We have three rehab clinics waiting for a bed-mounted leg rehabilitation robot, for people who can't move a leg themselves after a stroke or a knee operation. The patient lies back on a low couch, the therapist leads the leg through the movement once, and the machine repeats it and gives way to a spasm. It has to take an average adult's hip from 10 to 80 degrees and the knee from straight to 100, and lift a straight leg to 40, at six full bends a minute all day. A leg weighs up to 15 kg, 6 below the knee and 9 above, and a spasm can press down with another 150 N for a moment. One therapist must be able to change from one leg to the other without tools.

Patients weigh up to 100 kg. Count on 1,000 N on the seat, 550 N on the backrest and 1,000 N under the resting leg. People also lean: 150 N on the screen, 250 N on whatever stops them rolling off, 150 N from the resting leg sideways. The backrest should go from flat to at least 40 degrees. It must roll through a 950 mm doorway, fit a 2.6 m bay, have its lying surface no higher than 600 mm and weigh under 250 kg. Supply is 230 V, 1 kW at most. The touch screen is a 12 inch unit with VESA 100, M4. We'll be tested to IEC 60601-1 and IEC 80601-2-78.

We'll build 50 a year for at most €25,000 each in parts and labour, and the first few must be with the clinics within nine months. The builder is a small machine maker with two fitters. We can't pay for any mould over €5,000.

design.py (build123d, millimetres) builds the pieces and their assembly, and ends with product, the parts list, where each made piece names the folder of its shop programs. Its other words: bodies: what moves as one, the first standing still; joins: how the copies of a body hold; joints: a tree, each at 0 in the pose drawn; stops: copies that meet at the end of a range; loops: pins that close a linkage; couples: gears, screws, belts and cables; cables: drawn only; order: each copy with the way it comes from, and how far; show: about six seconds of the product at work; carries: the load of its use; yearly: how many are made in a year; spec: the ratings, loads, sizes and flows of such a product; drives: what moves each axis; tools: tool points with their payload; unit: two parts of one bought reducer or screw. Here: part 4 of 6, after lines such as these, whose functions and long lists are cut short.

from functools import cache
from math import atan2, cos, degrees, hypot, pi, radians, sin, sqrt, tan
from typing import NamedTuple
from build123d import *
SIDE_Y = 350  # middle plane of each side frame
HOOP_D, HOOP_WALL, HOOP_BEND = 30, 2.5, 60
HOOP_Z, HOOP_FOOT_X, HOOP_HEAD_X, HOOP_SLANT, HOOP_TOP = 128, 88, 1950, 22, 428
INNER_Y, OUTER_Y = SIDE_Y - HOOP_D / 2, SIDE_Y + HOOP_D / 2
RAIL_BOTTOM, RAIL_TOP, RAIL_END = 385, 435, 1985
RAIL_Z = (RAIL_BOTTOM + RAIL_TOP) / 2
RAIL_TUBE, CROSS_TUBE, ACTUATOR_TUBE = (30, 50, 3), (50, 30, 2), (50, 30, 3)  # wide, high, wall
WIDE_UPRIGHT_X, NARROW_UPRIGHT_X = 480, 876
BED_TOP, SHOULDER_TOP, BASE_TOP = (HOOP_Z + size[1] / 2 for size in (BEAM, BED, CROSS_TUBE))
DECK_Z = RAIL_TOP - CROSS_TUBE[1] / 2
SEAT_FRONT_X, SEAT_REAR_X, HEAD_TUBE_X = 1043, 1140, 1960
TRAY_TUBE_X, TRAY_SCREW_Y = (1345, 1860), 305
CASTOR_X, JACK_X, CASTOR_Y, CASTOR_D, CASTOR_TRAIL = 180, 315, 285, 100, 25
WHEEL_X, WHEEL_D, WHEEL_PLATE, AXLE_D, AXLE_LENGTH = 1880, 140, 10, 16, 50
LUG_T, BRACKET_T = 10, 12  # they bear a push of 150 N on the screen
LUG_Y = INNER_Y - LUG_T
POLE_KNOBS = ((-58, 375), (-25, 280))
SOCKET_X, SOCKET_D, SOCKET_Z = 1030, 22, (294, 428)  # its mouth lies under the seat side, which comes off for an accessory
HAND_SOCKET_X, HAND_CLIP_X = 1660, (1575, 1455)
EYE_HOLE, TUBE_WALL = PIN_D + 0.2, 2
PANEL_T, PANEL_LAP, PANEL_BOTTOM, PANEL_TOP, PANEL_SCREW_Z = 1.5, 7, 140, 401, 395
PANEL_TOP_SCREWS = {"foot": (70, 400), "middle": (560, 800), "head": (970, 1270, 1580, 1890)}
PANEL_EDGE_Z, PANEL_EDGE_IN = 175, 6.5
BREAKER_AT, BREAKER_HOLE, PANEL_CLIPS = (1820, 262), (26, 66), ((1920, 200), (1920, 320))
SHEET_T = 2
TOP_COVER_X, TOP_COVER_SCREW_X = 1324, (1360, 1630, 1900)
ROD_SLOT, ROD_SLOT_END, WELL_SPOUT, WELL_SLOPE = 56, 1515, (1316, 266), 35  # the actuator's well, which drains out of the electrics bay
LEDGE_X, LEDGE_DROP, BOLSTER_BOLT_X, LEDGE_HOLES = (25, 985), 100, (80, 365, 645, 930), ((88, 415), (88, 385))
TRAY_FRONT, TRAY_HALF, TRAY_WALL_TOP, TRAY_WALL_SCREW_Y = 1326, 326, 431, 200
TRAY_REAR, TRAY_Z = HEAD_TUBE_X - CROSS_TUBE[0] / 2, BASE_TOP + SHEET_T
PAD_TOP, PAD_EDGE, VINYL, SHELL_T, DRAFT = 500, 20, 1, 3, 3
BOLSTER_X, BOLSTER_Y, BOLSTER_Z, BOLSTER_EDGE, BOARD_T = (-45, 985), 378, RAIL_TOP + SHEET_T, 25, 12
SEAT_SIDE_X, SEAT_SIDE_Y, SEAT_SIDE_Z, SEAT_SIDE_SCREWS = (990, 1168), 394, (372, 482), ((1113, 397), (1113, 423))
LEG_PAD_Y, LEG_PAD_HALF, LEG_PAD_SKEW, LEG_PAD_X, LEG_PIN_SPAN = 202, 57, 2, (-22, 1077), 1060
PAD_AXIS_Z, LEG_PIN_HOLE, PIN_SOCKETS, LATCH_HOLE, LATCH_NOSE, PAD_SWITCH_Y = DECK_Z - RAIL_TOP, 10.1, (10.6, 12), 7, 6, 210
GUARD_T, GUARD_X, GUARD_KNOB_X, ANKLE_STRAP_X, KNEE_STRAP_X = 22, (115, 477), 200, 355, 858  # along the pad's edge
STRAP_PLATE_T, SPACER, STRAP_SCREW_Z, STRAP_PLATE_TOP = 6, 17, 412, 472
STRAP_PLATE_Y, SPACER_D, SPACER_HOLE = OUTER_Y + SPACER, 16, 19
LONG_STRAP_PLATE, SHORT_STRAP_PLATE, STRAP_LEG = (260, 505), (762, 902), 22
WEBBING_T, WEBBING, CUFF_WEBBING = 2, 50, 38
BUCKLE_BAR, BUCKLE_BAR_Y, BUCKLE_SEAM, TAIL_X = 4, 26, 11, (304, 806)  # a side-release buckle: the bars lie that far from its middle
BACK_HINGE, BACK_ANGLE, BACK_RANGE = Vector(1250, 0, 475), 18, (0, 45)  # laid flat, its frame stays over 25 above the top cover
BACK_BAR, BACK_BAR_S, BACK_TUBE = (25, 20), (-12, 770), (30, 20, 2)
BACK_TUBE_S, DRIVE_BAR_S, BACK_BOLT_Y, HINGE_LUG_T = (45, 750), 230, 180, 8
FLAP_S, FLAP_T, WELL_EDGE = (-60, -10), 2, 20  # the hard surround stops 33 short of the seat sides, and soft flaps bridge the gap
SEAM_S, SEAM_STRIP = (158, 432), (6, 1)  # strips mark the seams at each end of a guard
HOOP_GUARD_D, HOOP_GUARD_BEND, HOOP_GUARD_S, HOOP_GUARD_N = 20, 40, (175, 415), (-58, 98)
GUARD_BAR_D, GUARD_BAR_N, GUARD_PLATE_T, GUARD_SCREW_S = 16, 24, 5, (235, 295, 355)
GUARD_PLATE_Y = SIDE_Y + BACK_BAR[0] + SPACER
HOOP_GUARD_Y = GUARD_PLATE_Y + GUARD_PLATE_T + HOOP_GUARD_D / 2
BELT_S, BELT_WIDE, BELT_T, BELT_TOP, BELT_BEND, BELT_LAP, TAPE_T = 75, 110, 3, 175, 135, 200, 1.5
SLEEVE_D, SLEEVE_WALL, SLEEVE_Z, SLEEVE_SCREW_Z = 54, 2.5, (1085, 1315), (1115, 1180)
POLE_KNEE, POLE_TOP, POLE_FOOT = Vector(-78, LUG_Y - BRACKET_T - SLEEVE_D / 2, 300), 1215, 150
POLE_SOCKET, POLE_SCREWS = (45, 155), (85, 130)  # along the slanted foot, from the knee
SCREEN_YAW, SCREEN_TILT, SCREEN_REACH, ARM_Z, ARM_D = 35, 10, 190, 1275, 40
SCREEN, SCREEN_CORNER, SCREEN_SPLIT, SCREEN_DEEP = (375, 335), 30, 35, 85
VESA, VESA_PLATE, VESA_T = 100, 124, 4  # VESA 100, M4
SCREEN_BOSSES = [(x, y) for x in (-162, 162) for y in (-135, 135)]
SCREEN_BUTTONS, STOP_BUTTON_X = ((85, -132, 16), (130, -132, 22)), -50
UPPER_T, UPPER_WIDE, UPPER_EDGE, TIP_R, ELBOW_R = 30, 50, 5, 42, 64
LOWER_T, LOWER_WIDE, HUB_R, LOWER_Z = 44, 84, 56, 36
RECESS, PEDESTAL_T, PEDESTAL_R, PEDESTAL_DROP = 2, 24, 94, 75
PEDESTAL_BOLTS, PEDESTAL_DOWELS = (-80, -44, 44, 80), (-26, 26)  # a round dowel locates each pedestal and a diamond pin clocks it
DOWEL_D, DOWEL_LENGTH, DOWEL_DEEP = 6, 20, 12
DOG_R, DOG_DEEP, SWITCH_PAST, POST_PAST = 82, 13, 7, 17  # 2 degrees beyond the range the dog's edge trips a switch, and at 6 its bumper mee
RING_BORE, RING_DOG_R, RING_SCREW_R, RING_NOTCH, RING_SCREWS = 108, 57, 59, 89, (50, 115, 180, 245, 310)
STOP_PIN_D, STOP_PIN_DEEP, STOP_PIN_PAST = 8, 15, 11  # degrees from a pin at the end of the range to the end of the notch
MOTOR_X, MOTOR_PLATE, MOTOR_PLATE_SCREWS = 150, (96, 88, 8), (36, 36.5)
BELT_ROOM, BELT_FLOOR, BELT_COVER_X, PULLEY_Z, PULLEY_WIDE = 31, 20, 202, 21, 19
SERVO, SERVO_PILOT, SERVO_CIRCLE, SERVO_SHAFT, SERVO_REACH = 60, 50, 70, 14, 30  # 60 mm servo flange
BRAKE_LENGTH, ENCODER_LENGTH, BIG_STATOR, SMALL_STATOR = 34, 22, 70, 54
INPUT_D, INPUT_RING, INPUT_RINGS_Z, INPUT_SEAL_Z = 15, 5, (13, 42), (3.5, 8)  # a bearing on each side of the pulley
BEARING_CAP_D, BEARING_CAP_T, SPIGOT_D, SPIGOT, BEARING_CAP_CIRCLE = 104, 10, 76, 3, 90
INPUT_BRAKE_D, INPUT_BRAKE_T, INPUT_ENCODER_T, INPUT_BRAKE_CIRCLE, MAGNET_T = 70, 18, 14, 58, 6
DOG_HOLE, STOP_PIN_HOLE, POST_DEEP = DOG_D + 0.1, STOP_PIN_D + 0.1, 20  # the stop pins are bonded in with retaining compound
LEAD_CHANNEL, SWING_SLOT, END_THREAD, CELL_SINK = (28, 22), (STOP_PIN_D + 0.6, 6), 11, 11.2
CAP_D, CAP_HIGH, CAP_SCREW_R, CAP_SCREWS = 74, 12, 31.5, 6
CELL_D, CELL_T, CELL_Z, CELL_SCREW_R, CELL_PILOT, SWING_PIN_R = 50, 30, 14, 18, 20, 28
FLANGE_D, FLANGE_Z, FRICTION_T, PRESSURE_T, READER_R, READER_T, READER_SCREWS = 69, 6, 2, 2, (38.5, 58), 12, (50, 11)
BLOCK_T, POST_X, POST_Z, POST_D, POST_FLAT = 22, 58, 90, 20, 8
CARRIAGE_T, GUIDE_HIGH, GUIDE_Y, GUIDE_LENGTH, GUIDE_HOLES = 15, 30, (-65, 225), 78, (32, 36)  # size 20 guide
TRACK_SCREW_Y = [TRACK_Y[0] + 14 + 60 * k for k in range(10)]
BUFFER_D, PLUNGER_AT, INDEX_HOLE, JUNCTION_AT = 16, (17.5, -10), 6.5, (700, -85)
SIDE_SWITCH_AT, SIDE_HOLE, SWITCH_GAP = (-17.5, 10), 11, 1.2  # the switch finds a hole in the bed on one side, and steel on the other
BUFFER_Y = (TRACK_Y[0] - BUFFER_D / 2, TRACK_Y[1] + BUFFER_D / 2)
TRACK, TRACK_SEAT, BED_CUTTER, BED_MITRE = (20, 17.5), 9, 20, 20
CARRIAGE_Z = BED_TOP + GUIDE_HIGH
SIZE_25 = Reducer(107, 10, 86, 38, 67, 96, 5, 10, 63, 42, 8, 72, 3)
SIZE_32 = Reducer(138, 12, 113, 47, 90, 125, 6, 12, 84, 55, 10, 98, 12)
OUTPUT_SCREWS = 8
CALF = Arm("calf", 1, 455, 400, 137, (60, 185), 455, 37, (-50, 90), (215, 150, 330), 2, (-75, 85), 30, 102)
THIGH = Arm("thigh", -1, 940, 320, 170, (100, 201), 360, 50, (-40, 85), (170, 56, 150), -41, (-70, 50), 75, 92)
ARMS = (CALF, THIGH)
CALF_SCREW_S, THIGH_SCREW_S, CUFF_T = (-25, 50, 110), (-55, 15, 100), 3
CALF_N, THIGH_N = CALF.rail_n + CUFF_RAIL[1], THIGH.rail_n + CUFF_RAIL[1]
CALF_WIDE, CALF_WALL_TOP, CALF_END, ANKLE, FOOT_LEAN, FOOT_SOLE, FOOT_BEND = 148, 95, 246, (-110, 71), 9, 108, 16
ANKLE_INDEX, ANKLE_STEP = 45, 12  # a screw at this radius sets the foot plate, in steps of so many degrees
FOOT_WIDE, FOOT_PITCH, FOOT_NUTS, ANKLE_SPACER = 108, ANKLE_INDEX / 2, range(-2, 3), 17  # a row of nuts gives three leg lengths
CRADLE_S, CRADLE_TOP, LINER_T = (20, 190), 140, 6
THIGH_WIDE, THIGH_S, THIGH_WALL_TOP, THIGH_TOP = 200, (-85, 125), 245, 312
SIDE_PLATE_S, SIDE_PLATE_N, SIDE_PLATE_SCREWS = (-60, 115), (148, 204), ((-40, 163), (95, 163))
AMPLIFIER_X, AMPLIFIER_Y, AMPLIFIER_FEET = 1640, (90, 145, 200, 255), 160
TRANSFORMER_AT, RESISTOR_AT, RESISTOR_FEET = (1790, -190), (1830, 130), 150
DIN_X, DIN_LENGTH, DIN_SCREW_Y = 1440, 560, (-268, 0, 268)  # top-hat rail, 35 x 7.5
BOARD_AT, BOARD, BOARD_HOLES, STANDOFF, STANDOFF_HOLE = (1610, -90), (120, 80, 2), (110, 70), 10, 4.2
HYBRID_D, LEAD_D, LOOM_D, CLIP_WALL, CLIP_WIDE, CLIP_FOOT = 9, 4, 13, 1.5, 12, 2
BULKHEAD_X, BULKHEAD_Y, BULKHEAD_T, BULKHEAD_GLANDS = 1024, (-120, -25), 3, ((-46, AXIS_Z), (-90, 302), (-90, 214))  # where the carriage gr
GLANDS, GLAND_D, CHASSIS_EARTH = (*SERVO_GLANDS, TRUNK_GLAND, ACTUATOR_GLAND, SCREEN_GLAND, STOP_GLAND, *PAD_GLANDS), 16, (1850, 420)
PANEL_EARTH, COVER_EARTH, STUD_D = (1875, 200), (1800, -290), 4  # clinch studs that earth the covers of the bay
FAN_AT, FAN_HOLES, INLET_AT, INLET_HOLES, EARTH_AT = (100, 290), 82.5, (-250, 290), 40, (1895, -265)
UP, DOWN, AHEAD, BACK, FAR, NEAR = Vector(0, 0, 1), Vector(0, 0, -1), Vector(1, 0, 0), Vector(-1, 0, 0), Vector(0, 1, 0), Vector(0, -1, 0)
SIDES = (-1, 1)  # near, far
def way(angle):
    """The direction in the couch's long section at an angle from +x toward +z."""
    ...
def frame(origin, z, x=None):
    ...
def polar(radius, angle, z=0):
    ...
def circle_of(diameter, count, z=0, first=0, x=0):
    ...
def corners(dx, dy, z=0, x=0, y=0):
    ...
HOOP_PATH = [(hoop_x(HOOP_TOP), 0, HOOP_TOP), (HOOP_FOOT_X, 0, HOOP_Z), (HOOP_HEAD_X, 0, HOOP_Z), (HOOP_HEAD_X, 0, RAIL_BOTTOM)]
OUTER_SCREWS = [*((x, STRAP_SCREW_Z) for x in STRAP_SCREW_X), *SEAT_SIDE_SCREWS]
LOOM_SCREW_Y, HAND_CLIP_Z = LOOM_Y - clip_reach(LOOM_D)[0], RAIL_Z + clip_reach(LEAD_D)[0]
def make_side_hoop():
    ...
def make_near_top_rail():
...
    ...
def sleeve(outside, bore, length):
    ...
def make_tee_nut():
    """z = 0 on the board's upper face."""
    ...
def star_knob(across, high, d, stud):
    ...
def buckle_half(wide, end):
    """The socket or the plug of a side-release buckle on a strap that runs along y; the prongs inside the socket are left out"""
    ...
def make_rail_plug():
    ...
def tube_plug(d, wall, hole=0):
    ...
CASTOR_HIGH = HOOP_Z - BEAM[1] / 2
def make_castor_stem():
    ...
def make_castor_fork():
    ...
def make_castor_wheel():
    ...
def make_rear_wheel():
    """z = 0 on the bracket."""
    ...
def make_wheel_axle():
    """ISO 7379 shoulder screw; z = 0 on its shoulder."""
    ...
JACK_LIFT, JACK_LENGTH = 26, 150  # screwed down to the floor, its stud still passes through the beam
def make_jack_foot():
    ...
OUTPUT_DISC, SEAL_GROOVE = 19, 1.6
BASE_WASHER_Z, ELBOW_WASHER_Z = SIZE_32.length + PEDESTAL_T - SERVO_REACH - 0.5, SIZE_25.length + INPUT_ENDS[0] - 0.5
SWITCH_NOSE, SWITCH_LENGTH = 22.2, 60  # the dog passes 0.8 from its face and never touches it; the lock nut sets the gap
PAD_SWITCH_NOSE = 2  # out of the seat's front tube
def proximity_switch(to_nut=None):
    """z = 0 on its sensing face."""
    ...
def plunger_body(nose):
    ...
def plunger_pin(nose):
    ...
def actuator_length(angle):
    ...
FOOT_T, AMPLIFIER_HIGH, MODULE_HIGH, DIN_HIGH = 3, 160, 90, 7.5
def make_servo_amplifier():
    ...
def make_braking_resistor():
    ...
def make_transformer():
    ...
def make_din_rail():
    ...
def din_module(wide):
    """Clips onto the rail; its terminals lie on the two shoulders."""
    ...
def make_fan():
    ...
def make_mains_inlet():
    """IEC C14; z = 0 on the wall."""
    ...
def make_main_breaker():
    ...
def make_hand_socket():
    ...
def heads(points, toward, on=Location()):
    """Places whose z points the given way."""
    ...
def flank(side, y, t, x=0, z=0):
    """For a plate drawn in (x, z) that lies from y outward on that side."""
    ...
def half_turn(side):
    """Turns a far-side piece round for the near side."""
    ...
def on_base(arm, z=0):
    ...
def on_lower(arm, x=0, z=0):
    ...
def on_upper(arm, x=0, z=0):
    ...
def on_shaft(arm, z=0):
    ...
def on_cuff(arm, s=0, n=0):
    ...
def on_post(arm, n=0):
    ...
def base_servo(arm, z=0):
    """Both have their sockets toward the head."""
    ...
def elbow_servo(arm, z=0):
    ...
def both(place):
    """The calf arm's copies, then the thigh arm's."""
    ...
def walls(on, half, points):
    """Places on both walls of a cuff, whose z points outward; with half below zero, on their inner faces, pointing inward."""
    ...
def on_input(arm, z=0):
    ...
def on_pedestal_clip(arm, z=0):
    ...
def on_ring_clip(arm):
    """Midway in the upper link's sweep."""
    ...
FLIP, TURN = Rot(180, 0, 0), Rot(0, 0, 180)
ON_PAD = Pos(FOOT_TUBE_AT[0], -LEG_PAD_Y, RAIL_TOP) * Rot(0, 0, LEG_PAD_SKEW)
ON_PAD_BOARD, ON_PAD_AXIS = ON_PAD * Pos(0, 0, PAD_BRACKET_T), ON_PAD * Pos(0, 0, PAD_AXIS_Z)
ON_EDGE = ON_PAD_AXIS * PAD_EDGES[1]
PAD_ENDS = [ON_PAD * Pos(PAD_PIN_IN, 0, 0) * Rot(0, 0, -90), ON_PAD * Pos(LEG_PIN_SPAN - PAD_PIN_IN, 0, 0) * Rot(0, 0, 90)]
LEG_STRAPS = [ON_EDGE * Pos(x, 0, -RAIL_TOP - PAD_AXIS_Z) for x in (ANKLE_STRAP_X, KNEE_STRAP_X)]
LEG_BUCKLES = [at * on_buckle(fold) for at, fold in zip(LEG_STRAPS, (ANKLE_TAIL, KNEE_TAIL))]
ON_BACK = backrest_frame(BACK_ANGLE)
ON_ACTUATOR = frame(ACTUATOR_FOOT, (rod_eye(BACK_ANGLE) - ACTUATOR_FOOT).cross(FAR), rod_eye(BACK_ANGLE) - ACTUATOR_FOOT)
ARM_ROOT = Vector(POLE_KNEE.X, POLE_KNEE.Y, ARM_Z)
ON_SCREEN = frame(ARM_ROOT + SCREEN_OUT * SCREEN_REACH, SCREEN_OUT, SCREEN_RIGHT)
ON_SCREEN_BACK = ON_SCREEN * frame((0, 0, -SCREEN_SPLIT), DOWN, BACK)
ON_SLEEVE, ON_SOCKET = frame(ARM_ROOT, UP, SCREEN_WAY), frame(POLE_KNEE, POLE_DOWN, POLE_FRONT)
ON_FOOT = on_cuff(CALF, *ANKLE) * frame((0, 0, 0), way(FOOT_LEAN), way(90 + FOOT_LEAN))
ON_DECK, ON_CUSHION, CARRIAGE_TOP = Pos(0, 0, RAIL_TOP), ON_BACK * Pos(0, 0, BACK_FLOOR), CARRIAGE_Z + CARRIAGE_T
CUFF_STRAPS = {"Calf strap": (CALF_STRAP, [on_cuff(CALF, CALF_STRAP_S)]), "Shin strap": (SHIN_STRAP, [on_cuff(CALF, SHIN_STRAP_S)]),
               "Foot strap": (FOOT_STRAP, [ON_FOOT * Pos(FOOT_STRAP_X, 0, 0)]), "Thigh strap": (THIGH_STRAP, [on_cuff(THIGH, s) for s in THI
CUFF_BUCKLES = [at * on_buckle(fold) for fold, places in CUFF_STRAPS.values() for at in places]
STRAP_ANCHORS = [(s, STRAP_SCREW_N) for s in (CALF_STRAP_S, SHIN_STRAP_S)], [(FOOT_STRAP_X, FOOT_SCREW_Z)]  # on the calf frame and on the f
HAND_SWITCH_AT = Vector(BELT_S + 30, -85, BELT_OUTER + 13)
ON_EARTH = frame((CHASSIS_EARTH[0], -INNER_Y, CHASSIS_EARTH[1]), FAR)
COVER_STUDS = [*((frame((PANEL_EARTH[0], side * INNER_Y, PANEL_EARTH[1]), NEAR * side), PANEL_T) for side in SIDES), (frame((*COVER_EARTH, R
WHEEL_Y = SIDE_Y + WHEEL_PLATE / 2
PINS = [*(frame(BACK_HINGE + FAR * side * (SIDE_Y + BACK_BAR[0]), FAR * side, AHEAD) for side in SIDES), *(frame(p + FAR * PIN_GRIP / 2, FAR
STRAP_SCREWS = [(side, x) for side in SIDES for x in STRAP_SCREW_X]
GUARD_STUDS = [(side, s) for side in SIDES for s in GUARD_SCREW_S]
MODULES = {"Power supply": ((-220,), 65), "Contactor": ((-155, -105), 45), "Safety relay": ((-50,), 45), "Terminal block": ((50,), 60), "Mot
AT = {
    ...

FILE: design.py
    "Hoop plug": heads([Vector(HOOP_PATH[0]) + FAR * side * SIDE_Y for side in SIDES], way(90 + HOOP_SLANT)),
    "Castor stem": [Pos(CASTOR_X, side * CASTOR_Y, CASTOR_HIGH) for side in SIDES],
    "Castor fork": [Pos(CASTOR_X, side * CASTOR_Y, CASTOR_HIGH) for side in SIDES],
    "Castor wheel": heads([(CASTOR_X + CASTOR_TRAIL, side * CASTOR_Y, CASTOR_D / 2) for side in SIDES], FAR),
    "Jack foot": [Pos(JACK_X, side * CASTOR_Y, JACK_LIFT) for side in SIDES],
    "Jack nut": heads([(JACK_X, side * CASTOR_Y, CASTOR_HIGH) for side in SIDES], DOWN),
    "Rear wheel": [frame((WHEEL_X, side * WHEEL_Y, WHEEL_D / 2), FAR * side) for side in SIDES],
    "Wheel axle": [frame((WHEEL_X, side * WHEEL_Y, WHEEL_D / 2), FAR * side) for side in SIDES],
    "Axle nut": [frame((WHEEL_X, side * (WHEEL_Y - WHEEL_PLATE), WHEEL_D / 2), NEAR * side) for side in SIDES],
    "Foot panel": [flank(side, INNER_Y - PANEL_T, PANEL_T) for side in SIDES],
    "Middle panel": [flank(side, INNER_Y - PANEL_T, PANEL_T) for side in SIDES],
    "Breaker panel": [flank(-1, INNER_Y - PANEL_T, PANEL_T)],
    "Head panel": [flank(1, INNER_Y - PANEL_T, PANEL_T)],
    "Panel screw": [frame((x, side * (INNER_Y - PANEL_T), z), NEAR * side) for side in SIDES for row in PANEL_SCREWS.values() for x, z in row],
    "Top cover": [ON_DECK],
    "Well floor": [Rot(0, 0, -90)],
    "Well cheek": [flank(side, ROD_SLOT / 2, SHEET_T) for side in SIDES],
    "Top cover screw": [Pos(x, side * SIDE_Y, RAIL_TOP + SHEET_T) for x in TOP_COVER_SCREW_X for side in SIDES],
    "Tray": [Rot(0, 0, -90)],
    "Tray screw": [*(Pos(x, y, TRAY_Z) for x, y in TRAY_SCREWS), *heads([(TRAY_REAR - SHEET_T, s * TRAY_WALL_SCREW_Y, DECK_Z) for s in SIDES], BACK)],
    "Servo amplifier": [Pos(AMPLIFIER_X, y, TRAY_Z) for y in AMPLIFIER_Y],
    "Braking resistor": [Pos(*RESISTOR_AT, TRAY_Z) * Rot(0, 0, 90)],
    "Unit screw": [Pos(x, y, TRAY_Z + FOOT_T) for x, y in UNIT_SCREWS],
    "Transformer": [Pos(*TRANSFORMER_AT, TRAY_Z)],
    "Transformer bolt": heads([(*TRANSFORMER_AT, BASE_TOP)], DOWN),
    "DIN rail": [Pos(DIN_X, 0, TRAY_Z)],
    "DIN rail screw": [Pos(x, y, TRAY_Z + 1) for x, y in DIN_SCREWS],
    **{name: [Pos(DIN_X, y, TRAY_Z) for y in ys] for name, (ys, _) in MODULES.items()},
    "Earth stud": heads([(*EARTH_AT, BASE_TOP)], DOWN),
    "Cover stud": [at for at, _ in COVER_STUDS],
    "Earth washer": [Pos(*EARTH_AT, TRAY_Z), ON_EARTH, *(at * Pos(0, 0, t) for at, t in COVER_STUDS)],
    "Earth screw": [ON_EARTH * Pos(0, 0, 0.5)],
    "Cable gland": heads([(TRAY_FRONT, y, z) for y, z in GLANDS], BACK),
    "Gland nut": heads([(TRAY_FRONT + SHEET_T, y, z) for y, z in GLANDS], AHEAD),
    "Earth nut": [Pos(*EARTH_AT, TRAY_Z + 0.5), *(at * Pos(0, 0, t + 0.5) for at, t in COVER_STUDS)],
    "Board standoff": [Pos(x, y, BASE_TOP) for x, y in BOARD_POSTS],
    "Brake board": [Pos(*BOARD_AT, BASE_TOP + STANDOFF)],
    "Board screw": [Pos(x, y, BASE_TOP + STANDOFF + BOARD[2]) for x, y in BOARD_POSTS],
    "Fan": [frame((TRAY_REAR - SHEET_T, *FAN_AT), BACK, FAR)],
    "Fan screw": heads([(TRAY_REAR, y, z) for y, z in FAN_SCREWS], AHEAD),
    "Mains inlet": [frame((TRAY_REAR, *INLET_AT), AHEAD, FAR)],
    "Inlet screw": heads([(TRAY_REAR + 3, y, z) for y, z in INLET_SCREWS], AHEAD),
    "Main breaker": [frame((BREAKER_AT[0], -INNER_Y, BREAKER_AT[1]), NEAR, AHEAD)],
    "Hand socket": heads([(HAND_SOCKET_X, -OUTER_Y, RAIL_Z)], NEAR),
    "Ledge": [Pos(LEDGE_MID, 0, RAIL_TOP) * half_turn(side) for side in SIDES],
    "Bolster board": [Pos(0, 0, BOLSTER_Z + BOARD_T) * FLIP, Pos(0, 0, BOLSTER_Z)],
    "Near bolster": [Location()],
    "Far bolster": [Location()],
    "Bolster nut": [Pos(x, side * SIDE_Y, BOLSTER_Z + BOARD_T) for side in SIDES for x in BOLSTER_BOLT_X],
    "Bolster bolt": heads([(x, side * SIDE_Y, RAIL_TOP - RAIL_TUBE[2]) for side in SIDES for x in BOLSTER_BOLT_X], DOWN),
    "Seat board": [ON_DECK],
    "Seat foam": [ON_DECK],
    "Seat cover": [ON_DECK],
    "Seat nut": [ON_DECK * Pos(x, y, BOARD_T) for x, y in SEAT_BOLTS],
    "Seat bolt": heads([(x, y, RAIL_TOP - CROSS_TUBE[2]) for x, y in SEAT_BOLTS], DOWN),
    "Near seat side": [Location()],
    "Far seat side": [Location()],
    "Seat side washer": [frame((x, side * (SEAT_SIDE_Y - 9.6), z), FAR * side) for side in SIDES for x, z in SEAT_SIDE_SCREWS],
    "Seat side screw": [frame((x, side * (SEAT_SIDE_Y - 8), z), FAR * side) for side in SIDES for x, z in SEAT_SIDE_SCREWS],
    "Long strap plate": [flank(side, STRAP_PLATE_Y, STRAP_PLATE_T, sum(LONG_STRAP_PLATE) / 2) for side in SIDES],
    "Short strap plate": [flank(side, STRAP_PLATE_Y, STRAP_PLATE_T, sum(SHORT_STRAP_PLATE) / 2) for side in SIDES],
    "Plate spacer": [*(frame((x, side * OUTER_Y, STRAP_SCREW_Z), FAR * side) for side, x in STRAP_SCREWS),
                     *(ON_BACK * frame((s, side * (GUARD_PLATE_Y - SPACER), 0), FAR * side) for side, s in GUARD_STUDS)],
    "Strap plate screw": [frame((x, side * (STRAP_PLATE_Y + STRAP_PLATE_T), STRAP_SCREW_Z), FAR * side) for side, x in STRAP_SCREWS],
    "Strap tail": [Pos(x, 0, 0) for x in TAIL_X],
    "Pad tube": [ON_PAD_AXIS * PAD_EDGES[side] for side in SIDES],
    "Pad foot bracket": PAD_ENDS[:1],
    "Pad head bracket": PAD_ENDS[1:],
    "Pad tab": [ON_PAD * Pos(x, y, 0) * Rot(0, 0, LEG_PAD_SKEW if y > 0 else 180 - LEG_PAD_SKEW) for x, y in LEG_BOLTS],
    "Latch body": [at * frame((0, 0, PAD_AXIS_Z), FAR, AHEAD) for at in PAD_ENDS],
    "Latch pin": [at * frame((0, 0, PAD_AXIS_Z), FAR, AHEAD) for at in PAD_ENDS],
    "Pad switch": heads([(SEAT_FRONT_X - CROSS_TUBE[0] / 2 - PAD_SWITCH_NOSE, side * PAD_SWITCH_Y, DECK_Z) for side in SIDES], AHEAD),
    "Pad switch nut": heads([(SEAT_FRONT_X + CROSS_TUBE[0] / 2, side * PAD_SWITCH_Y, DECK_Z) for side in SIDES], AHEAD),
    "Leg board": [ON_PAD_BOARD],
    "Leg foam": [ON_PAD_BOARD],
    "Leg cover": [ON_PAD_BOARD],
    "Leg nut": [ON_PAD_BOARD * Pos(x, y, BOARD_T) for x, y in LEG_BOLTS],
    "Leg bolt": heads([(x, y, 0) for x, y in LEG_BOLTS], DOWN, ON_PAD),
    "Leg pad pin": [ON_PAD_BOARD * Pos(x, 0, -20) for x in (0, LEG_PIN_SPAN)],
    "Leg guard": [ON_EDGE],
    "Leg guard screw": heads([(GUARD_KNOB_X, GUARD_T + 2 * WEBBING_T, 0), (ANKLE_STRAP_X, GUARD_T + WEBBING_T, 0)], FAR, ON_EDGE),
    "Knee strap washer": heads([(KNEE_STRAP_X, WEBBING_T, 0)], FAR, ON_EDGE),
    "Knee strap knob": heads([(KNEE_STRAP_X, WEBBING_T + 1.6, 0)], FAR, ON_EDGE),
    "Ankle strap": [LEG_STRAPS[0] * TURN],
    "Knee strap": [LEG_STRAPS[1] * TURN],
    "Ankle tail": LEG_STRAPS[:1],
    "Knee tail": LEG_STRAPS[1:],
    "Tail buckle": [Pos(x, TAIL_BAR_Y - BUCKLE_BAR_Y, PAD_TOP) * TURN for x in TAIL_X],
    "Buckle": LEG_BUCKLES,
    "Buckle plug": [at * TURN for at in LEG_BUCKLES],
    "Back bar": [ON_BACK * Pos(0, side * (SIDE_Y + BACK_BAR[0] / 2), 0) for side in SIDES],
    "Back tube": [ON_BACK * Pos(s, 0, 0) for s in BACK_TUBE_S],
    "Drive bar": [ON_BACK * Pos(DRIVE_BAR_S, 0, 0)],
    "Hinge bush": [frame(BACK_HINGE + FAR * side * SIDE_Y, FAR * side) for side in SIDES],
    "Clevis pin": PINS,
    "Pin clip": [at * Pos(0, 0, PIN_GROOVE[1] - 1) * Rot(0, 0, turn) for at, turn in zip(PINS, (180, 180, 0, 180))],
    "Actuator case": [ON_ACTUATOR],
    "Actuator rod": [ON_ACTUATOR * Pos(actuator_length(BACK_ANGLE), 0, 0)],
    "Back surround": [ON_BACK],
    "Hinge flap": [ON_BACK * Pos(sum(FLAP_S) / 2, 0, 0) * half_turn(-side) for side in SIDES],
    "Seam strip": [ON_BACK * Pos(s, 0, 0) * half_turn(-side) for side in SIDES for s in SEAM_S],
    "Back board": [ON_CUSHION],
    "Back foam": [ON_CUSHION],
    "Back cover": [ON_CUSHION],
    "Back nut": [ON_CUSHION * Pos(s, y, BOARD_T) for s, y in BACK_BOLTS],
    "Back bolt": heads([(s, y, BACK_TUBE[1] / 2 - BACK_TUBE[2]) for s, y in BACK_BOLTS], DOWN, ON_BACK),
    "Pelvic belt": [ON_BACK * Pos(BELT_S, 0, 0)],
    "Hook tape": [ON_BACK * Pos(BELT_S, 0, BELT_TOP + BELT_T)],
    "Loop tape": [ON_BACK * Pos(BELT_S, 0, BELT_TOP + BELT_T + TAPE_T)],
    "Hand switch": [ON_BACK * frame(HAND_SWITCH_AT, FAR, AHEAD)],
    "Guard hoop": [ON_BACK * Pos(0, side * HOOP_GUARD_Y, 0) for side in SIDES],
    "Guard bar": [ON_BACK * Pos(sum(HOOP_GUARD_S) / 2, side * HOOP_GUARD_Y, GUARD_BAR_N) for side in SIDES],
    "Guard plate": [ON_BACK * flank(side, GUARD_PLATE_Y, GUARD_PLATE_T) for side in SIDES],
    "Guard plug": heads([(s, side * HOOP_GUARD_Y, HOOP_GUARD_N[0]) for side in SIDES for s in HOOP_GUARD_S], DOWN, ON_BACK),
    "Guard screw": [ON_BACK * frame((s, side * (GUARD_PLATE_Y + GUARD_PLATE_T), 0), FAR * side) for side, s in GUARD_STUDS],
    "Pole bracket": [flank(1, LUG_Y - BRACKET_T, BRACKET_T)],
    "Pole socket": [ON_SOCKET],
    "Pole knob": [frame((x, side * INNER_Y, z), FAR * side) for side in SIDES for x, z in POLE_KNOBS],
    "Knob nut": heads([(x, -LUG_Y, z) for x, z in POLE_KNOBS], FAR),
    "Pole": [Pos(POLE_KNEE)],
    "Pole grommet": [ON_SOCKET * Pos(0, 0, POLE_FOOT)],
    "Cable bush": [ON_SCREEN_BACK * Pos(0, 0, SCREEN_DEEP - SCREEN_SPLIT - SHELL_T)],
    "Pole screw": [*heads([(SLEEVE_D / 2, 0, s) for s in POLE_SCREWS], AHEAD, ON_SOCKET), *heads([(-SLEEVE_D / 2, 0, z - ARM_Z) for z in SLEEVE_SCREW_Z], BACK, ON_SLEEVE)],
    "Screen sleeve": [ON_SLEEVE],
    "Sleeve plug": [ON_SLEEVE * Pos(0, 0, SLEEVE_Z[1] - ARM_Z)],
    "Screen arm": [frame(ARM_ROOT, SCREEN_OUT.cross(SCREEN_RIGHT), SCREEN_OUT)],
    "Screen plate": [ON_SCREEN_BACK * Pos(0, 0, SCREEN_DEEP - SCREEN_SPLIT)],
    "Screen back": [ON_SCREEN_BACK],
    "Screen front": [ON_SCREEN],
    "Panel computer": [ON_SCREEN * Pos(0, 0, -6)],
    "Screen mount screw": heads(corners(VESA, VESA, SCREEN_DEEP - SCREEN_SPLIT + VESA_T), UP, ON_SCREEN_BACK),
    "Screen shell screw": heads([(x, y, 4) for x, y in SCREEN_BOSSES], UP, ON_SCREEN_BACK),
    "Stop button": heads([(-STOP_BUTTON_X, SCREEN[1] / 2, 18)], FAR, ON_SCREEN_BACK),
    "Reset button": [ON_SCREEN * Pos(*SCREEN_BUTTONS[0][:2], 0)],
    "Start button": [ON_SCREEN * Pos(*SCREEN_BUTTONS[1][:2], 0)],
    "Large ring nut": [*heads([(-STOP_BUTTON_X, SCREEN[1] / 2 - SHELL_T, 18)], NEAR, ON_SCREEN_BACK), *heads([(*SCREEN_BUTTONS[1][:2], -6)], DOWN, ON_SCREEN)],
    "Small ring nut": heads([(*SCREEN_BUTTONS[0][:2], -6)], DOWN, ON_SCREEN),
    "Guide rail": both(lambda arm: Pos(arm.base_x, 0, BED_TOP)),
    "Guide rail screw": both(lambda arm: [Pos(arm.base_x, y, BED_TOP + TRACK_SEAT) for y in TRACK_SCREW_Y]),
    "Guide block": both(lambda arm: [Pos(arm.base_x, y, BED_TOP) for y in GUIDE_Y]),

    "Track buffer": both(lambda arm: [Pos(arm.base_x, y, BED_TOP) for y in BUFFER_Y]),
    "Carriage": [Pos(0, 0, CARRIAGE_Z)],
    "Guide block screw": [Pos(x, y, CARRIAGE_TOP) for x, y in GUIDE_SCREWS],
    "Plunger body": [Pos(CALF.base_x + PLUNGER_AT[0], PLUNGER_AT[1], CARRIAGE_TOP)],
    "Plunger pin": [Pos(CALF.base_x + PLUNGER_AT[0], PLUNGER_AT[1], CARRIAGE_TOP)],
    "Side switch": [Pos(CALF.base_x + SIDE_SWITCH_AT[0], SIDE_SWITCH_AT[1], SHOULDER_TOP + SWITCH_GAP)],
    "Junction box": [Pos(*JUNCTION_AT, CARRIAGE_TOP)],
    "Junction screw": [Pos(x, y, CARRIAGE_TOP + FOOT_T) for x, y in JUNCTION_SCREWS],
    "Cable bracket": [Pos(0, 0, CARRIAGE_TOP) * Rot(0, 0, -90)],
    "Bracket screw": [Pos(x, y, CARRIAGE_TOP + BULKHEAD_T) for x, y in BULKHEAD_SCREWS],
    "Bracket gland": heads([(BULKHEAD_X, y, z) for y, z in BULKHEAD_GLANDS], AHEAD),
    "Bracket gland nut": heads([(BULKHEAD_X - BULKHEAD_T, y, z) for y, z in BULKHEAD_GLANDS], BACK),
    "Clip spacer": both(on_pedestal_clip),
    "Cable clip": [*both(lambda arm: on_pedestal_clip(arm, ANKLE_SPACER)), *(Pos(x, y, CARRIAGE_TOP) for x, y in CABLE_SCREWS)],
    "Lead clip": [*both(on_ring_clip), *(Pos(x, y, CARRIAGE_TOP) for x, y in LEAD_SCREWS), *(frame((x, -OUTER_Y, HAND_CLIP_Z), NEAR, BACK) for x in HAND_CLIP_X)],
    "Loom clip": [Pos(x, LOOM_SCREW_Y, z) for x, z in ((JACK_X, BED_TOP), (CALF.base_x, SHOULDER_TOP), (THIGH.base_x, SHOULDER_TOP))],
    "Wall clip": [*both(lambda arm: on_upper(arm) * channel_clip(arm)), *(frame((x, PANEL_T - INNER_Y, z), FAR, UP) * TURN for x, z in PANEL_CLIPS)],
    "Pedestal": both(on_base),
    **{name: [Pos(arm.base_x + x, pedestal_y(arm), CARRIAGE_TOP - DOWEL_DEEP) for arm in ARMS] for name, x in zip(("Pedestal dowel", "Diamond pin"), PEDESTAL_DOWELS)},
    "Pedestal bolt": both(lambda arm: heads([(arm.base_x + x, pedestal_y(arm), CARRIAGE_Z) for x in PEDESTAL_BOLTS], DOWN)),
    "Stop post": both(lambda arm: heads([polar(DOG_R, a, POST_DEEP) for a in post_angles(arm)], DOWN, on_base(arm))),
    "Limit switch": both(lambda arm: heads([polar(DOG_R, a, -SWITCH_NOSE) for a in switch_angles(arm)], UP, on_base(arm))),
    "Base seal": both(lambda arm: on_base(arm, 10.5) * FLIP),
    "Base O-ring": both(lambda arm: on_base(arm, -SEAL_GROOVE / 2)),
    "Base reducer": both(lambda arm: on_base(arm, -SIZE_32.length)),
    "Base output bearing": both(lambda arm: on_base(arm, 4 - SIZE_32.length)),
    "Base flexspline": both(lambda arm: on_lower(arm, 0, LOWER_T - RECESS)),
    "Base wave generator": both(lambda arm: base_servo(arm, -PEDESTAL_T - SIZE_32.length)),
    "Base reducer screw": both(lambda arm: heads(circle_of(SIZE_32.circle, SIZE_32.screws, -SIZE_32.flange_t), DOWN, on_base(arm))),
    "Base output screw": both(lambda arm: heads(circle_of(SIZE_32.output_circle, OUTPUT_SCREWS, 11), DOWN, on_lower(arm))),
    "Base stator": both(base_servo),
    "Base rotor": both(base_servo),
    "Base brake": both(lambda arm: base_servo(arm, BIG_STATOR)),
    "Base encoder": both(lambda arm: base_servo(arm, BIG_STATOR + BRAKE_LENGTH)),
    "Base servo screw": both(lambda arm: heads(circle_of(SERVO_CIRCLE, 4, PEDESTAL_T + 8, 45), UP, on_base(arm))),
    "Calf lower link": [on_lower(CALF)],
    "Thigh lower link": [on_lower(THIGH)],
    "Stop dog": both(lambda arm: on_lower(arm, DOG_R, LOWER_T - DOG_DEEP)),
    "Stop bumper": both(lambda arm: on_lower(arm, DOG_R, LOWER_T + 2)),
    "Lead bush": both(lambda arm: [on_lower(arm) * Pos(p) for p in lead_holes(arm)]),
    "Motor plate": both(lambda arm: on_lower(arm, MOTOR_X, LOWER_T)),
    "Motor plate screw": both(lambda arm: heads(plate_screws(LOWER_T + MOTOR_PLATE[2]), UP, on_lower(arm))),
    "Elbow stator": both(elbow_servo),
    "Elbow rotor": both(elbow_servo),
    "Elbow encoder": both(lambda arm: elbow_servo(arm, SMALL_STATOR)),
    "Elbow servo screw": both(lambda arm: heads(circle_of(SERVO_CIRCLE, 4, 8, 45), UP, elbow_servo(arm))),
    "Motor pulley": both(lambda arm: elbow_servo(arm, PULLEY_Z - LOWER_T - MOTOR_PLATE[2])),
    "Input pulley": both(lambda arm: on_lower(arm, arm.lower, PULLEY_Z)),
    "Calf belt": [on_lower(CALF, MOTOR_X, PULLEY_Z + 2)],
    "Thigh belt": [on_lower(THIGH, MOTOR_X, PULLEY_Z + 2)],
    "Calf belt cover": [on_lower(CALF, 0, LOWER_T)],
    "Thigh belt cover": [on_lower(THIGH, 0, LOWER_T)],
    "Belt cover screw": both(lambda arm: heads(belt_cover_screws(arm, LOWER_T + SHEET_T), UP, on_lower(arm))),
    "Input shaft": both(lambda arm: on_lower(arm, arm.lower)),
    "Shaft key": both(lambda arm: [on_lower(arm, arm.lower + floor, z) for z, floor in INPUT_KEYS]),
    "Input outer ring": both(lambda arm: [on_input(arm, z) for z in INPUT_RINGS_Z]),
    "Input inner ring": both(lambda arm: [on_input(arm, z) for z in INPUT_RINGS_Z]),
    "Input spacer": both(lambda arm: on_input(arm, PULLEY_Z + PULLEY_WIDE)),
    "Input seal": both(lambda arm: on_input(arm, INPUT_SEAL_Z[1]) * FLIP),
    "Bearing cap": both(on_input),
    "Bearing cap screw": both(lambda arm: heads(circle_of(BEARING_CAP_CIRCLE, 3, BEARING_CAP_TOP), UP, on_input(arm))),
    "Elbow brake": both(lambda arm: on_input(arm, BEARING_CAP_TOP)),
    "Brake hub": both(on_input),
    "Encoder magnet": both(lambda arm: on_input(arm, BRAKE_HUB_Z[1])),
    "Input encoder": both(lambda arm: on_input(arm, BEARING_CAP_TOP + INPUT_BRAKE_T)),
    "Brake screw": both(lambda arm: heads(brake_screws(BEARING_CAP_TOP + INPUT_BRAKE_T + INPUT_ENCODER_T), UP, on_input(arm))),
    "Elbow O-ring": both(lambda arm: on_lower(arm, arm.lower, -SEAL_GROOVE / 2)),
    "Elbow reducer": both(lambda arm: on_lower(arm, arm.lower, -SIZE_25.length)),
    "Elbow output bearing": both(lambda arm: on_lower(arm, arm.lower, 4 - SIZE_25.length)),
    "Elbow flexspline": both(lambda arm: on_upper(arm, 0, -RECESS)),
    "Elbow wave generator": both(lambda arm: on_lower(arm, arm.lower, -SIZE_25.length)),
    "Elbow reducer screw": both(lambda arm: heads(circle_of(SIZE_25.circle, SIZE_25.screws, -SIZE_25.flange_t, x=arm.lower), DOWN, on_lower(arm))),
    "Elbow output screw": both(lambda arm: heads(circle_of(SIZE_25.output_circle, OUTPUT_SCREWS, 10 - UPPER_T), DOWN, on_upper(arm))),
    "Grease cap": both(lambda arm: [on_lower(arm, 0, LOWER_T - RECESS + 1), on_upper(arm, 0, 1 - RECESS)]),
    "Stop ring": both(lambda arm: on_lower(arm, arm.lower) * FLIP),
    "Stop ring screw": both(lambda arm: heads([polar(RING_SCREW_R, a, -RING_GRIP) for a in RING_SCREWS], DOWN, on_lower(arm, arm.lower))),
    "Calf upper link": [on_upper(CALF)],
    "Thigh upper link": [on_upper(THIGH)],
    "Elbow stop pin": both(lambda arm: heads(stop_pins(arm, -STOP_PIN_DEEP), UP, on_upper(arm))),
    "Elbow bumper": both(lambda arm: heads(stop_pins(arm, 0.5), UP, on_upper(arm))),
    "Calf link cover": [on_upper(CALF)],
    "Thigh link cover": [on_upper(THIGH)],
    "Link cover screw": both(lambda arm: heads([along_spine(arm, d, SHEET_T) for d in COVER_SCREWS], UP, on_upper(arm))),
    "Grommet": both(lambda arm: heads([along_spine(arm, d, 0) for d in COVER_LEADS], UP, on_upper(arm))),
    "Pivot encoder": both(lambda arm: on_upper(arm) * at_tip(arm)),
    "Pivot encoder screw": both(lambda arm: heads(reader_screws(READER_T), UP, on_upper(arm) * at_tip(arm))),
    "Joint cap": both(lambda arm: [on_upper(arm, x, -UPPER_T) * Rot(0, 0, CAP_FIRST) * FLIP for x in (0, arm.upper)]),
    "Cap screw": both(lambda arm: heads([p for x in (0, arm.upper) for p in circle_of(2 * CAP_SCREW_R, CAP_SCREWS, 5 - UPPER_T - CAP_HIGH, CAP_FIRST, x)], DOWN, on_upper(arm))),
    "Pivot outer ring": both(lambda arm: [on_shaft(arm, z) for z in (-12, -UPPER_T)]),
    "Pivot inner ring": both(lambda arm: [on_shaft(arm, z) for z in (-12, -UPPER_T)]),
    "Outer spacer": both(lambda arm: on_shaft(arm, -21)),
    "Inner spacer": both(lambda arm: on_shaft(arm, -21)),
    "Cuff shaft": both(on_shaft),
    "Friction ring": both(lambda arm: on_shaft(arm, -0.1)),
    "Pressure washer": both(lambda arm: on_shaft(arm, FRICTION_T)),
    "Wave spring": both(lambda arm: on_shaft(arm, FRICTION_T + PRESSURE_T)),
    "Encoder ring": both(lambda arm: on_shaft(arm, FLANGE_Z)),
    "Swing pin": both(lambda arm: on_shaft(arm) * Pos(polar(SWING_PIN_R, SWING_PIN_ANGLE, -4.5))),
    "Load cell": both(lambda arm: on_shaft(arm, CELL_Z)),
    "Cell screw": both(lambda arm: heads(circle_of(2 * CELL_SCREW_R, 4, FLANGE_Z), DOWN, on_shaft(arm))),
    "Clamp block": both(lambda arm: on_shaft(arm, BLOCK_Z)),
    "Block screw": both(lambda arm: heads(circle_of(2 * CELL_SCREW_R, 4, BLOCK_Z + BLOCK_GRIP), UP, on_shaft(arm))),
    "Cuff post": [on_post(CALF, CALF.rail_n)],
    "Short cuff post": [on_post(THIGH, THIGH.rail_n)],
    "Long clamp knob": [on_post(CALF) * frame((0, -POST_FLAT - 40, 0), NEAR)],
    "Clamp knob": [on_post(THIGH) * frame((0, -POST_FLAT - 16, 0), NEAR)],
    "Post knob": [on_post(CALF, CALF.rail_n - CALF.post) * FLIP],
    "Calf rail": [on_cuff(CALF, 0, CALF.rail_n)],
    "Thigh rail": [on_cuff(THIGH, 0, THIGH.rail_n)],
    "Calf frame": [on_cuff(CALF)],
    "Calf cradle": [on_cuff(CALF)],
    "Calf liner": [on_cuff(CALF)],
    "Shin pad": [on_cuff(CALF, sum(CRADLE_S) / 2)],
    "Foot plate": [ON_FOOT],
    "Heel cup": [ON_FOOT * frame((0, 0, FOOT_BEND + HEEL_CUP_LONG / 2 - FOOT_SOLE), AHEAD, UP)],
    "Ankle pad": [ON_FOOT * frame((0, side * (FOOT_WIDE / 2 - SHEET_T), 0), NEAR * side, AHEAD) for side in SIDES],
    "Ankle spacer": walls(ON_FOOT, FOOT_WIDE / 2, [(0, 0), (0, ANKLE_INDEX)]),
    "Ankle knob": walls(ON_FOOT, CALF_WIDE / 2, [(0, 0)]),
    "Ankle screw": walls(ON_FOOT, CALF_WIDE / 2, [(0, ANKLE_INDEX)]),
    **{name: [at * half_turn(-side) for at in places for side in SIDES] for name, (_, places) in CUFF_STRAPS.items()},
    "Cuff buckle": CUFF_BUCKLES,
    "Cuff buckle plug": [at * TURN for at in CUFF_BUCKLES],
    "Strap washer": [*walls(on_cuff(CALF), CALF_WIDE / 2 + WEBBING_T, STRAP_ANCHORS[0]), *walls(ON_FOOT, FOOT_WIDE / 2 + WEBBING_T, STRAP_ANCHORS[1])],
    "Thigh shell": [on_cuff(THIGH)],
    "Thigh liner": [on_cuff(THIGH)],
    "Thigh pad": [on_cuff(THIGH, sum(THIGH_S) / 2)],
    "Thigh side plate": [on_cuff(THIGH) * flank(side, THIGH_WIDE / 2 + WEBBING_T, CUFF_T) for side in SIDES],
    "Side plate screw": walls(on_cuff(THIGH), THIGH_WIDE / 2 + WEBBING_T + CUFF_T, SIDE_PLATE_SCREWS),
    "Cuff screw": [*(on_cuff(CALF, s, CALF_N + CUFF_T * (1 + (s > CRADLE_S[0]))) for s in CALF_SCREW_S), *(on_cuff(THIGH, s, THIGH_N + CUFF_T) for s in THIGH_SCREW_S)],
}
# Five end washers to an arm: base rotor, elbow rotor, both ends of the input shaft, cuff shaft.
AT["End washer"] = both(lambda arm: [on_base(arm, BASE_WASHER_Z - SIZE_32.length) * FLIP, on_lower(arm, MOTOR_X, PULLEY_Z) * FLIP, on_lower(arm, arm.lower, ELBOW_WASHER_Z - SIZE_25.length) * FLIP,
                                     on_input(arm, BRAKE_HUB_Z[1] + MAGNET_T), on_shaft(arm, -UPPER_T) * FLIP])
AT["End screw"] = [at * Pos(0, 0, 2) for at in AT["End washer"]]
AT["Strap screw"] = [at * Pos(0, 0, 1) for at in AT["Strap washer"]]
AT["Long clip screw"] = [at * Pos(0, 0, CLIP_FOOT) for at in AT["Cable clip"][:2]]
AT["Clip screw"] = [at * Pos(0, 0, CLIP_FOOT) for at in (*AT["Cable clip"][2:], *AT["Lead clip"], *AT["Loom clip"])]
AT["Link screw"] = [at * Pos(0, 0, LEAD_CHANNEL[1] - UPPER_T) * FLIP for at in AT["Wall clip"][:2]]
AT["Wall screw"] = [at * Pos(0, 0, -PANEL_T) * FLIP for at in AT["Wall clip"][2:]]
AT["Clip nut"] = [at * Pos(0, 0, CLIP_FOOT) for at in AT["Wall clip"]]


# Nuts in thin walls, by the copy that holds them
RAIL_COPY = dict(zip(SIDES, ("Near top rail-1", "Far top rail-1")))
RIVET_NUTS = {
    "Small rivet nut": [
        *((RAIL_COPY[side], frame((x, side * INNER_Y, PANEL_SCREW_Z), NEAR * side)) for side in SIDES for row in PANEL_TOP_SCREWS.values() for x in row),
        *((RAIL_COPY[side], Pos(x, side * SIDE_Y, RAIL_TOP)) for side in SIDES for x in TOP_COVER_SCREW_X), (RAIL_COPY[-1], ON_EARTH),
        *((f"{name}-{k + 1}", frame((x + s * PANEL_EDGE_IN, side * INNER_Y, PANEL_EDGE_Z), NEAR * side))
          for name, x in (("Wide upright", WIDE_UPRIGHT_X), ("Narrow upright", NARROW_UPRIGHT_X)) for k, side in enumerate(SIDES) for s in SIDES),
        *((f"Base tube-{TRAY_TUBE_X.index(x) + 1}", Pos(x, y, BASE_TOP)) for x, y in TRAY_SCREWS),
        *(("Head tube-1", frame((TRAY_REAR, s * TRAY_WALL_SCREW_Y, DECK_Z), BACK)) for s in SIDES), *((RAIL_COPY[-1], at) for at in AT["Lead clip"][4:])],
    "Large rivet nut": [(RAIL_COPY[side], frame((x, side * OUTER_Y, z), FAR * side)) for side in SIDES for x, z in OUTER_SCREWS],
    "Pad rivet nut": [(f"Pad tube-{k + 1}", at * frame((x, 0, 0), FAR)) for k, at in enumerate(AT["Pad tube"]) for x in PAD_KNOB_X],
}
CLINCH_NUTS = {
    "Unit nut": [("Tray-1", frame((x, y, BASE_TOP), DOWN)) for x, y in (*UNIT_SCREWS, *DIN_SCREWS)],
    "Inlet nut": [("Tray-1", frame((TRAY_REAR - SHEET_T, y, z), BACK)) for y, z in INLET_SCREWS],
    "Ankle nut": [("Foot plate-1", at) for at in walls(ON_FOOT, SHEET_T - FOOT_WIDE / 2, [(0, k * FOOT_PITCH) for k in FOOT_NUTS if k <= 0])],
    "Index nut": [("Foot plate-1", at) for at in walls(ON_FOOT, SHEET_T - FOOT_WIDE / 2, [(0, k * FOOT_PITCH) for k in FOOT_NUTS if k > 0])],
    "Strap nut": [*(("Calf frame-1", at) for at in walls(on_cuff(CALF), CUFF_T - CALF_WIDE / 2, STRAP_ANCHORS[0])), *(("Foot plate-1", at) for at in walls(ON_FOOT, SHEET_T - FOOT_WIDE / 2, STRAP_ANCHORS[1]))],
    "Side plate nut": [("Thigh shell-1", at) for at in walls(on_cuff(THIGH), CUFF_T - THIGH_WIDE / 2, SIDE_PLATE_SCREWS)],
}
AT.update({name: [at for _, at in nuts] for name, nuts in (RIVET_NUTS | CLINCH_NUTS).items()})
if __name__ == "__main__":
    assembly = Compound(children=[
        *[at * make_side_hoop() for at in AT["Side hoop"]],  # Side hoop
        *[at * make_near_top_rail() for at in AT["Near top rail"]],  # Near top rail
        *[at * make_far_top_rail() for at in AT["Far top rail"]],  # Far top rail
        *[at * make_wide_upright() for at in AT["Wide upright"]],  # Wide upright
        *[at * make_narrow_upright() for at in AT["Narrow upright"]],  # Narrow upright
        *[at * make_foot_beam() for at in AT["Foot beam"]],  # Foot beam
        *[at * make_rail_bed() for at in AT["Rail bed"]],  # Rail bed
        *[at * make_actuator_tube() for at in AT["Actuator tube"]],  # Actuator tube
        *[at * make_seat_strut() for at in AT["Seat strut"]],  # Seat strut
        *[at * make_base_tube() for at in AT["Base tube"]],  # Base tube
        *[at * make_seat_front_tube() for at in AT["Seat front tube"]],  # Seat front tube
        *[at * make_seat_rear_tube() for at in AT["Seat rear tube"]],  # Seat rear tube
        *[at * make_head_tube() for at in AT["Head tube"]],  # Head tube
        *[at * make_foot_tube() for at in AT["Foot tube"]],  # Foot tube
        *[at * make_tie_tube() for at in AT["Tie tube"]],  # Tie tube
        *[at * make_accessory_socket() for at in AT["Accessory socket"]],  # Accessory socket
        *[at * tube_plug(SOCKET_D, TUBE_WALL) for at in AT["Socket plug"]],  # Socket plug
        *[at * make_pole_lug() for at in AT["Pole lug"]],  # Pole lug
        *[at * make_wheel_bracket() for at in AT["Wheel bracket"]],  # Wheel bracket
        *[at * make_hinge_lug() for at in AT["Hinge lug"]],  # Hinge lug
        *[at * make_actuator_lug() for at in AT["Actuator lug"]],  # Actuator lug
        *[at * make_rail_plug() for at in AT["Rail plug"]],  # Rail plug
        *[at * tube_plug(HOOP_D, HOOP_WALL) for at in AT["Hoop plug"]],  # Hoop plug
        *[at * make_castor_stem() for at in AT["Castor stem"]],  # Castor stem
        *[at * make_castor_fork() for at in AT["Castor fork"]],  # Castor fork
        *[at * make_castor_wheel() for at in AT["Castor wheel"]],  # Castor wheel
        *[at * make_jack_foot() for at in AT["Jack foot"]],  # Jack foot
        *[at * nut(12) for at in AT["Jack nut"]],  # Jack nut
        *[at * make_rear_wheel() for at in AT["Rear wheel"]],  # Rear wheel
        *[at * make_wheel_axle() for at in AT["Wheel axle"]],  # Wheel axle
        *[at * nut(12, thin=True) for at in AT["Axle nut"]],  # Axle nut
        *[at * make_foot_panel() for at in AT["Foot panel"]],  # Foot panel
        *[at * make_middle_panel() for at in AT["Middle panel"]],  # Middle panel
        *[at * make_breaker_panel() for at in AT["Breaker panel"]],  # Breaker panel
        *[at * make_head_panel() for at in AT["Head panel"]],  # Head panel
        *[at * button_screw(4, 12) for at in AT["Panel screw"]],  # Panel screw
        *[at * make_top_cover() for at in AT["Top cover"]],  # Top cover
        *[at * make_well_floor() for at in AT["Well floor"]],  # Well floor
        *[at * make_well_cheek() for at in AT["Well cheek"]],  # Well cheek
        *[at * button_screw(4, 12) for at in AT["Top cover screw"]],  # Top cover screw
        *[at * make_tray() for at in AT["Tray"]],  # Tray
        *[at * button_screw(4, 12) for at in AT["Tray screw"]],  # Tray screw
        *[at * make_servo_amplifier() for at in AT["Servo amplifier"]],  # Servo amplifier
        *[at * make_braking_resistor() for at in AT["Braking resistor"]],  # Braking resistor
        *[at * button_screw(4, 8) for at in AT["Unit screw"]],  # Unit screw
        *[at * make_transformer() for at in AT["Transformer"]],  # Transformer
        *[at * cap_screw(8, 16) for at in AT["Transformer bolt"]],  # Transformer bolt
        *[at * make_din_rail() for at in AT["DIN rail"]],  # DIN rail
        *[at * button_screw(4, 6) for at in AT["DIN rail screw"]],  # DIN rail screw
        *[at * din_module(MODULES["Power supply"][1]) for at in AT["Power supply"]],  # Power supply
        *[at * din_module(MODULES["Contactor"][1]) for at in AT["Contactor"]],  # Contactor
        *[at * din_module(MODULES["Safety relay"][1]) for at in AT["Safety relay"]],  # Safety relay
        *[at * din_module(MODULES["Terminal block"][1]) for at in AT["Terminal block"]],  # Terminal block
        *[at * din_module(MODULES["Motion controller"][1]) for at in AT["Motion controller"]],  # Motion controller
        *[at * button_screw(4, 12) for at in AT["Earth stud"]],  # Earth stud
        *[at * dowel(STUD_D, 8) for at in AT["Cover stud"]],  # Cover stud
        *[at * sleeve(8, 4.3, 0.5) for at in AT["Earth washer"]],  # Earth washer
        *[at * button_screw(4, 12) for at in AT["Earth screw"]],  # Earth screw
        *[at * make_cable_gland() for at in AT["Cable gland"]],  # Cable gland
        *[at * nut(GLAND_D, thin=True) for at in AT["Gland nut"]],  # Gland nut
        *[at * nut(4) for at in AT["Earth nut"]],  # Earth nut
        *[at * sleeve(4.2, 3, STANDOFF) for at in AT["Board standoff"]],  # Board standoff
        *[at * make_brake_board() for at in AT["Brake board"]],  # Brake board
        *[at * button_screw(3, 8) for at in AT["Board screw"]],  # Board screw
        *[at * make_fan() for at in AT["Fan"]],  # Fan
        *[at * button_screw(4, 12) for at in AT["Fan screw"]],  # Fan screw
        *[at * make_mains_inlet() for at in AT["Mains inlet"]],  # Mains inlet
        *[at * button_screw(3, 8) for at in AT["Inlet screw"]],  # Inlet screw
        *[at * make_main_breaker() for at in AT["Main breaker"]],  # Main breaker
        *[at * make_hand_socket() for at in AT["Hand socket"]],  # Hand socket
        *[at * make_ledge() for at in AT["Ledge"]],  # Ledge
        *[at * make_bolster_board() for at in AT["Bolster board"]],  # Bolster board
        *[at * make_near_bolster() for at in AT["Near bolster"]],  # Near bolster
        *[at * make_far_bolster() for at in AT["Far bolster"]],  # Far bolster
        *[at * make_tee_nut() for at in AT["Bolster nut"]],  # Bolster nut
        *[at * cap_screw(6, 16) for at in AT["Bolster bolt"]],  # Bolster bolt
        *[at * make_seat_board() for at in AT["Seat board"]],  # Seat board
        *[at * make_seat_foam() for at in AT["Seat foam"]],  # Seat foam
        *[at * make_seat_cover() for at in AT["Seat cover"]],  # Seat cover
        *[at * make_tee_nut() for at in AT["Seat nut"]],  # Seat nut
        *[at * cap_screw(6, 14) for at in AT["Seat bolt"]],  # Seat bolt
        *[at * make_near_seat_side() for at in AT["Near seat side"]],  # Near seat side
        *[at * make_far_seat_side() for at in AT["Far seat side"]],  # Far seat side
        *[at * sleeve(18, 6.4, 1.6) for at in AT["Seat side washer"]],  # Seat side washer
        *[at * button_screw(6, 35) for at in AT["Seat side screw"]],  # Seat side screw
        *[at * make_long_strap_plate() for at in AT["Long strap plate"]],  # Long strap plate
        *[at * make_short_strap_plate() for at in AT["Short strap plate"]],  # Short strap plate
        *[at * make_plate_spacer() for at in AT["Plate spacer"]],  # Plate spacer
        *[at * button_screw(6, 35) for at in AT["Strap plate screw"]],  # Strap plate screw
        *[at * make_strap_tail() for at in AT["Strap tail"]],  # Strap tail
        *[at * make_pad_tube() for at in AT["Pad tube"]],  # Pad tube
        *[at * make_pad_foot_bracket() for at in AT["Pad foot bracket"]],  # Pad foot bracket
        *[at * make_pad_head_bracket() for at in AT["Pad head bracket"]],  # Pad head bracket
        *[at * make_pad_tab() for at in AT["Pad tab"]],  # Pad tab
        *[at * plunger_body(LATCH_NOSE) for at in AT["Latch body"]],  # Latch body
        *[at * plunger_pin(LATCH_NOSE) for at in AT["Latch pin"]],  # Latch pin
        *[at * proximity_switch() for at in AT["Pad switch"]],  # Pad switch
        *[at * nut(8, thin=True) for at in AT["Pad switch nut"]],  # Pad switch nut
        *[at * make_leg_board() for at in AT["Leg board"]],  # Leg board
        *[at * make_leg_foam() for at in AT["Leg foam"]],  # Leg foam
        *[at * make_leg_cover() for at in AT["Leg cover"]],  # Leg cover
        *[at * make_tee_nut() for at in AT["Leg nut"]],  # Leg nut
        *[at * cap_screw(6, 16) for at in AT["Leg bolt"]],  # Leg bolt
        *[at * dowel(10, 20) for at in AT["Leg pad pin"]],  # Leg pad pin
        *[at * make_leg_guard() for at in AT["Leg guard"]],  # Leg guard
        *[at * star_knob(32, 18, 6, 40) for at in AT["Leg guard screw"]],  # Leg guard screw
        *[at * sleeve(18, 6.4, 1.6) for at in AT["Knee strap washer"]],  # Knee strap washer
        *[at * star_knob(32, 18, 6, 16) for at in AT["Knee strap knob"]],  # Knee strap knob
        *[at * make_ankle_strap() for at in AT["Ankle strap"]],  # Ankle strap
        *[at * make_knee_strap() for at in AT["Knee strap"]],  # Knee strap
        *[at * make_ankle_tail() for at in AT["Ankle tail"]],  # Ankle tail
        *[at * make_knee_tail() for at in AT["Knee tail"]],  # Knee tail
        *[at * buckle_half(WEBBING, BUCKLE_SEAM) for at in AT["Tail buckle"]],  # Tail buckle
        *[at * buckle_half(WEBBING, BUCKLE_SEAM) for at in AT["Buckle"]],  # Buckle
        *[at * buckle_half(WEBBING, -BUCKLE_SEAM) for at in AT["Buckle plug"]],  # Buckle plug
        *[at * make_back_bar() for at in AT["Back bar"]],  # Back bar
        *[at * make_back_tube() for at in AT["Back tube"]],  # Back tube
        *[at * make_drive_bar() for at in AT["Drive bar"]],  # Drive bar
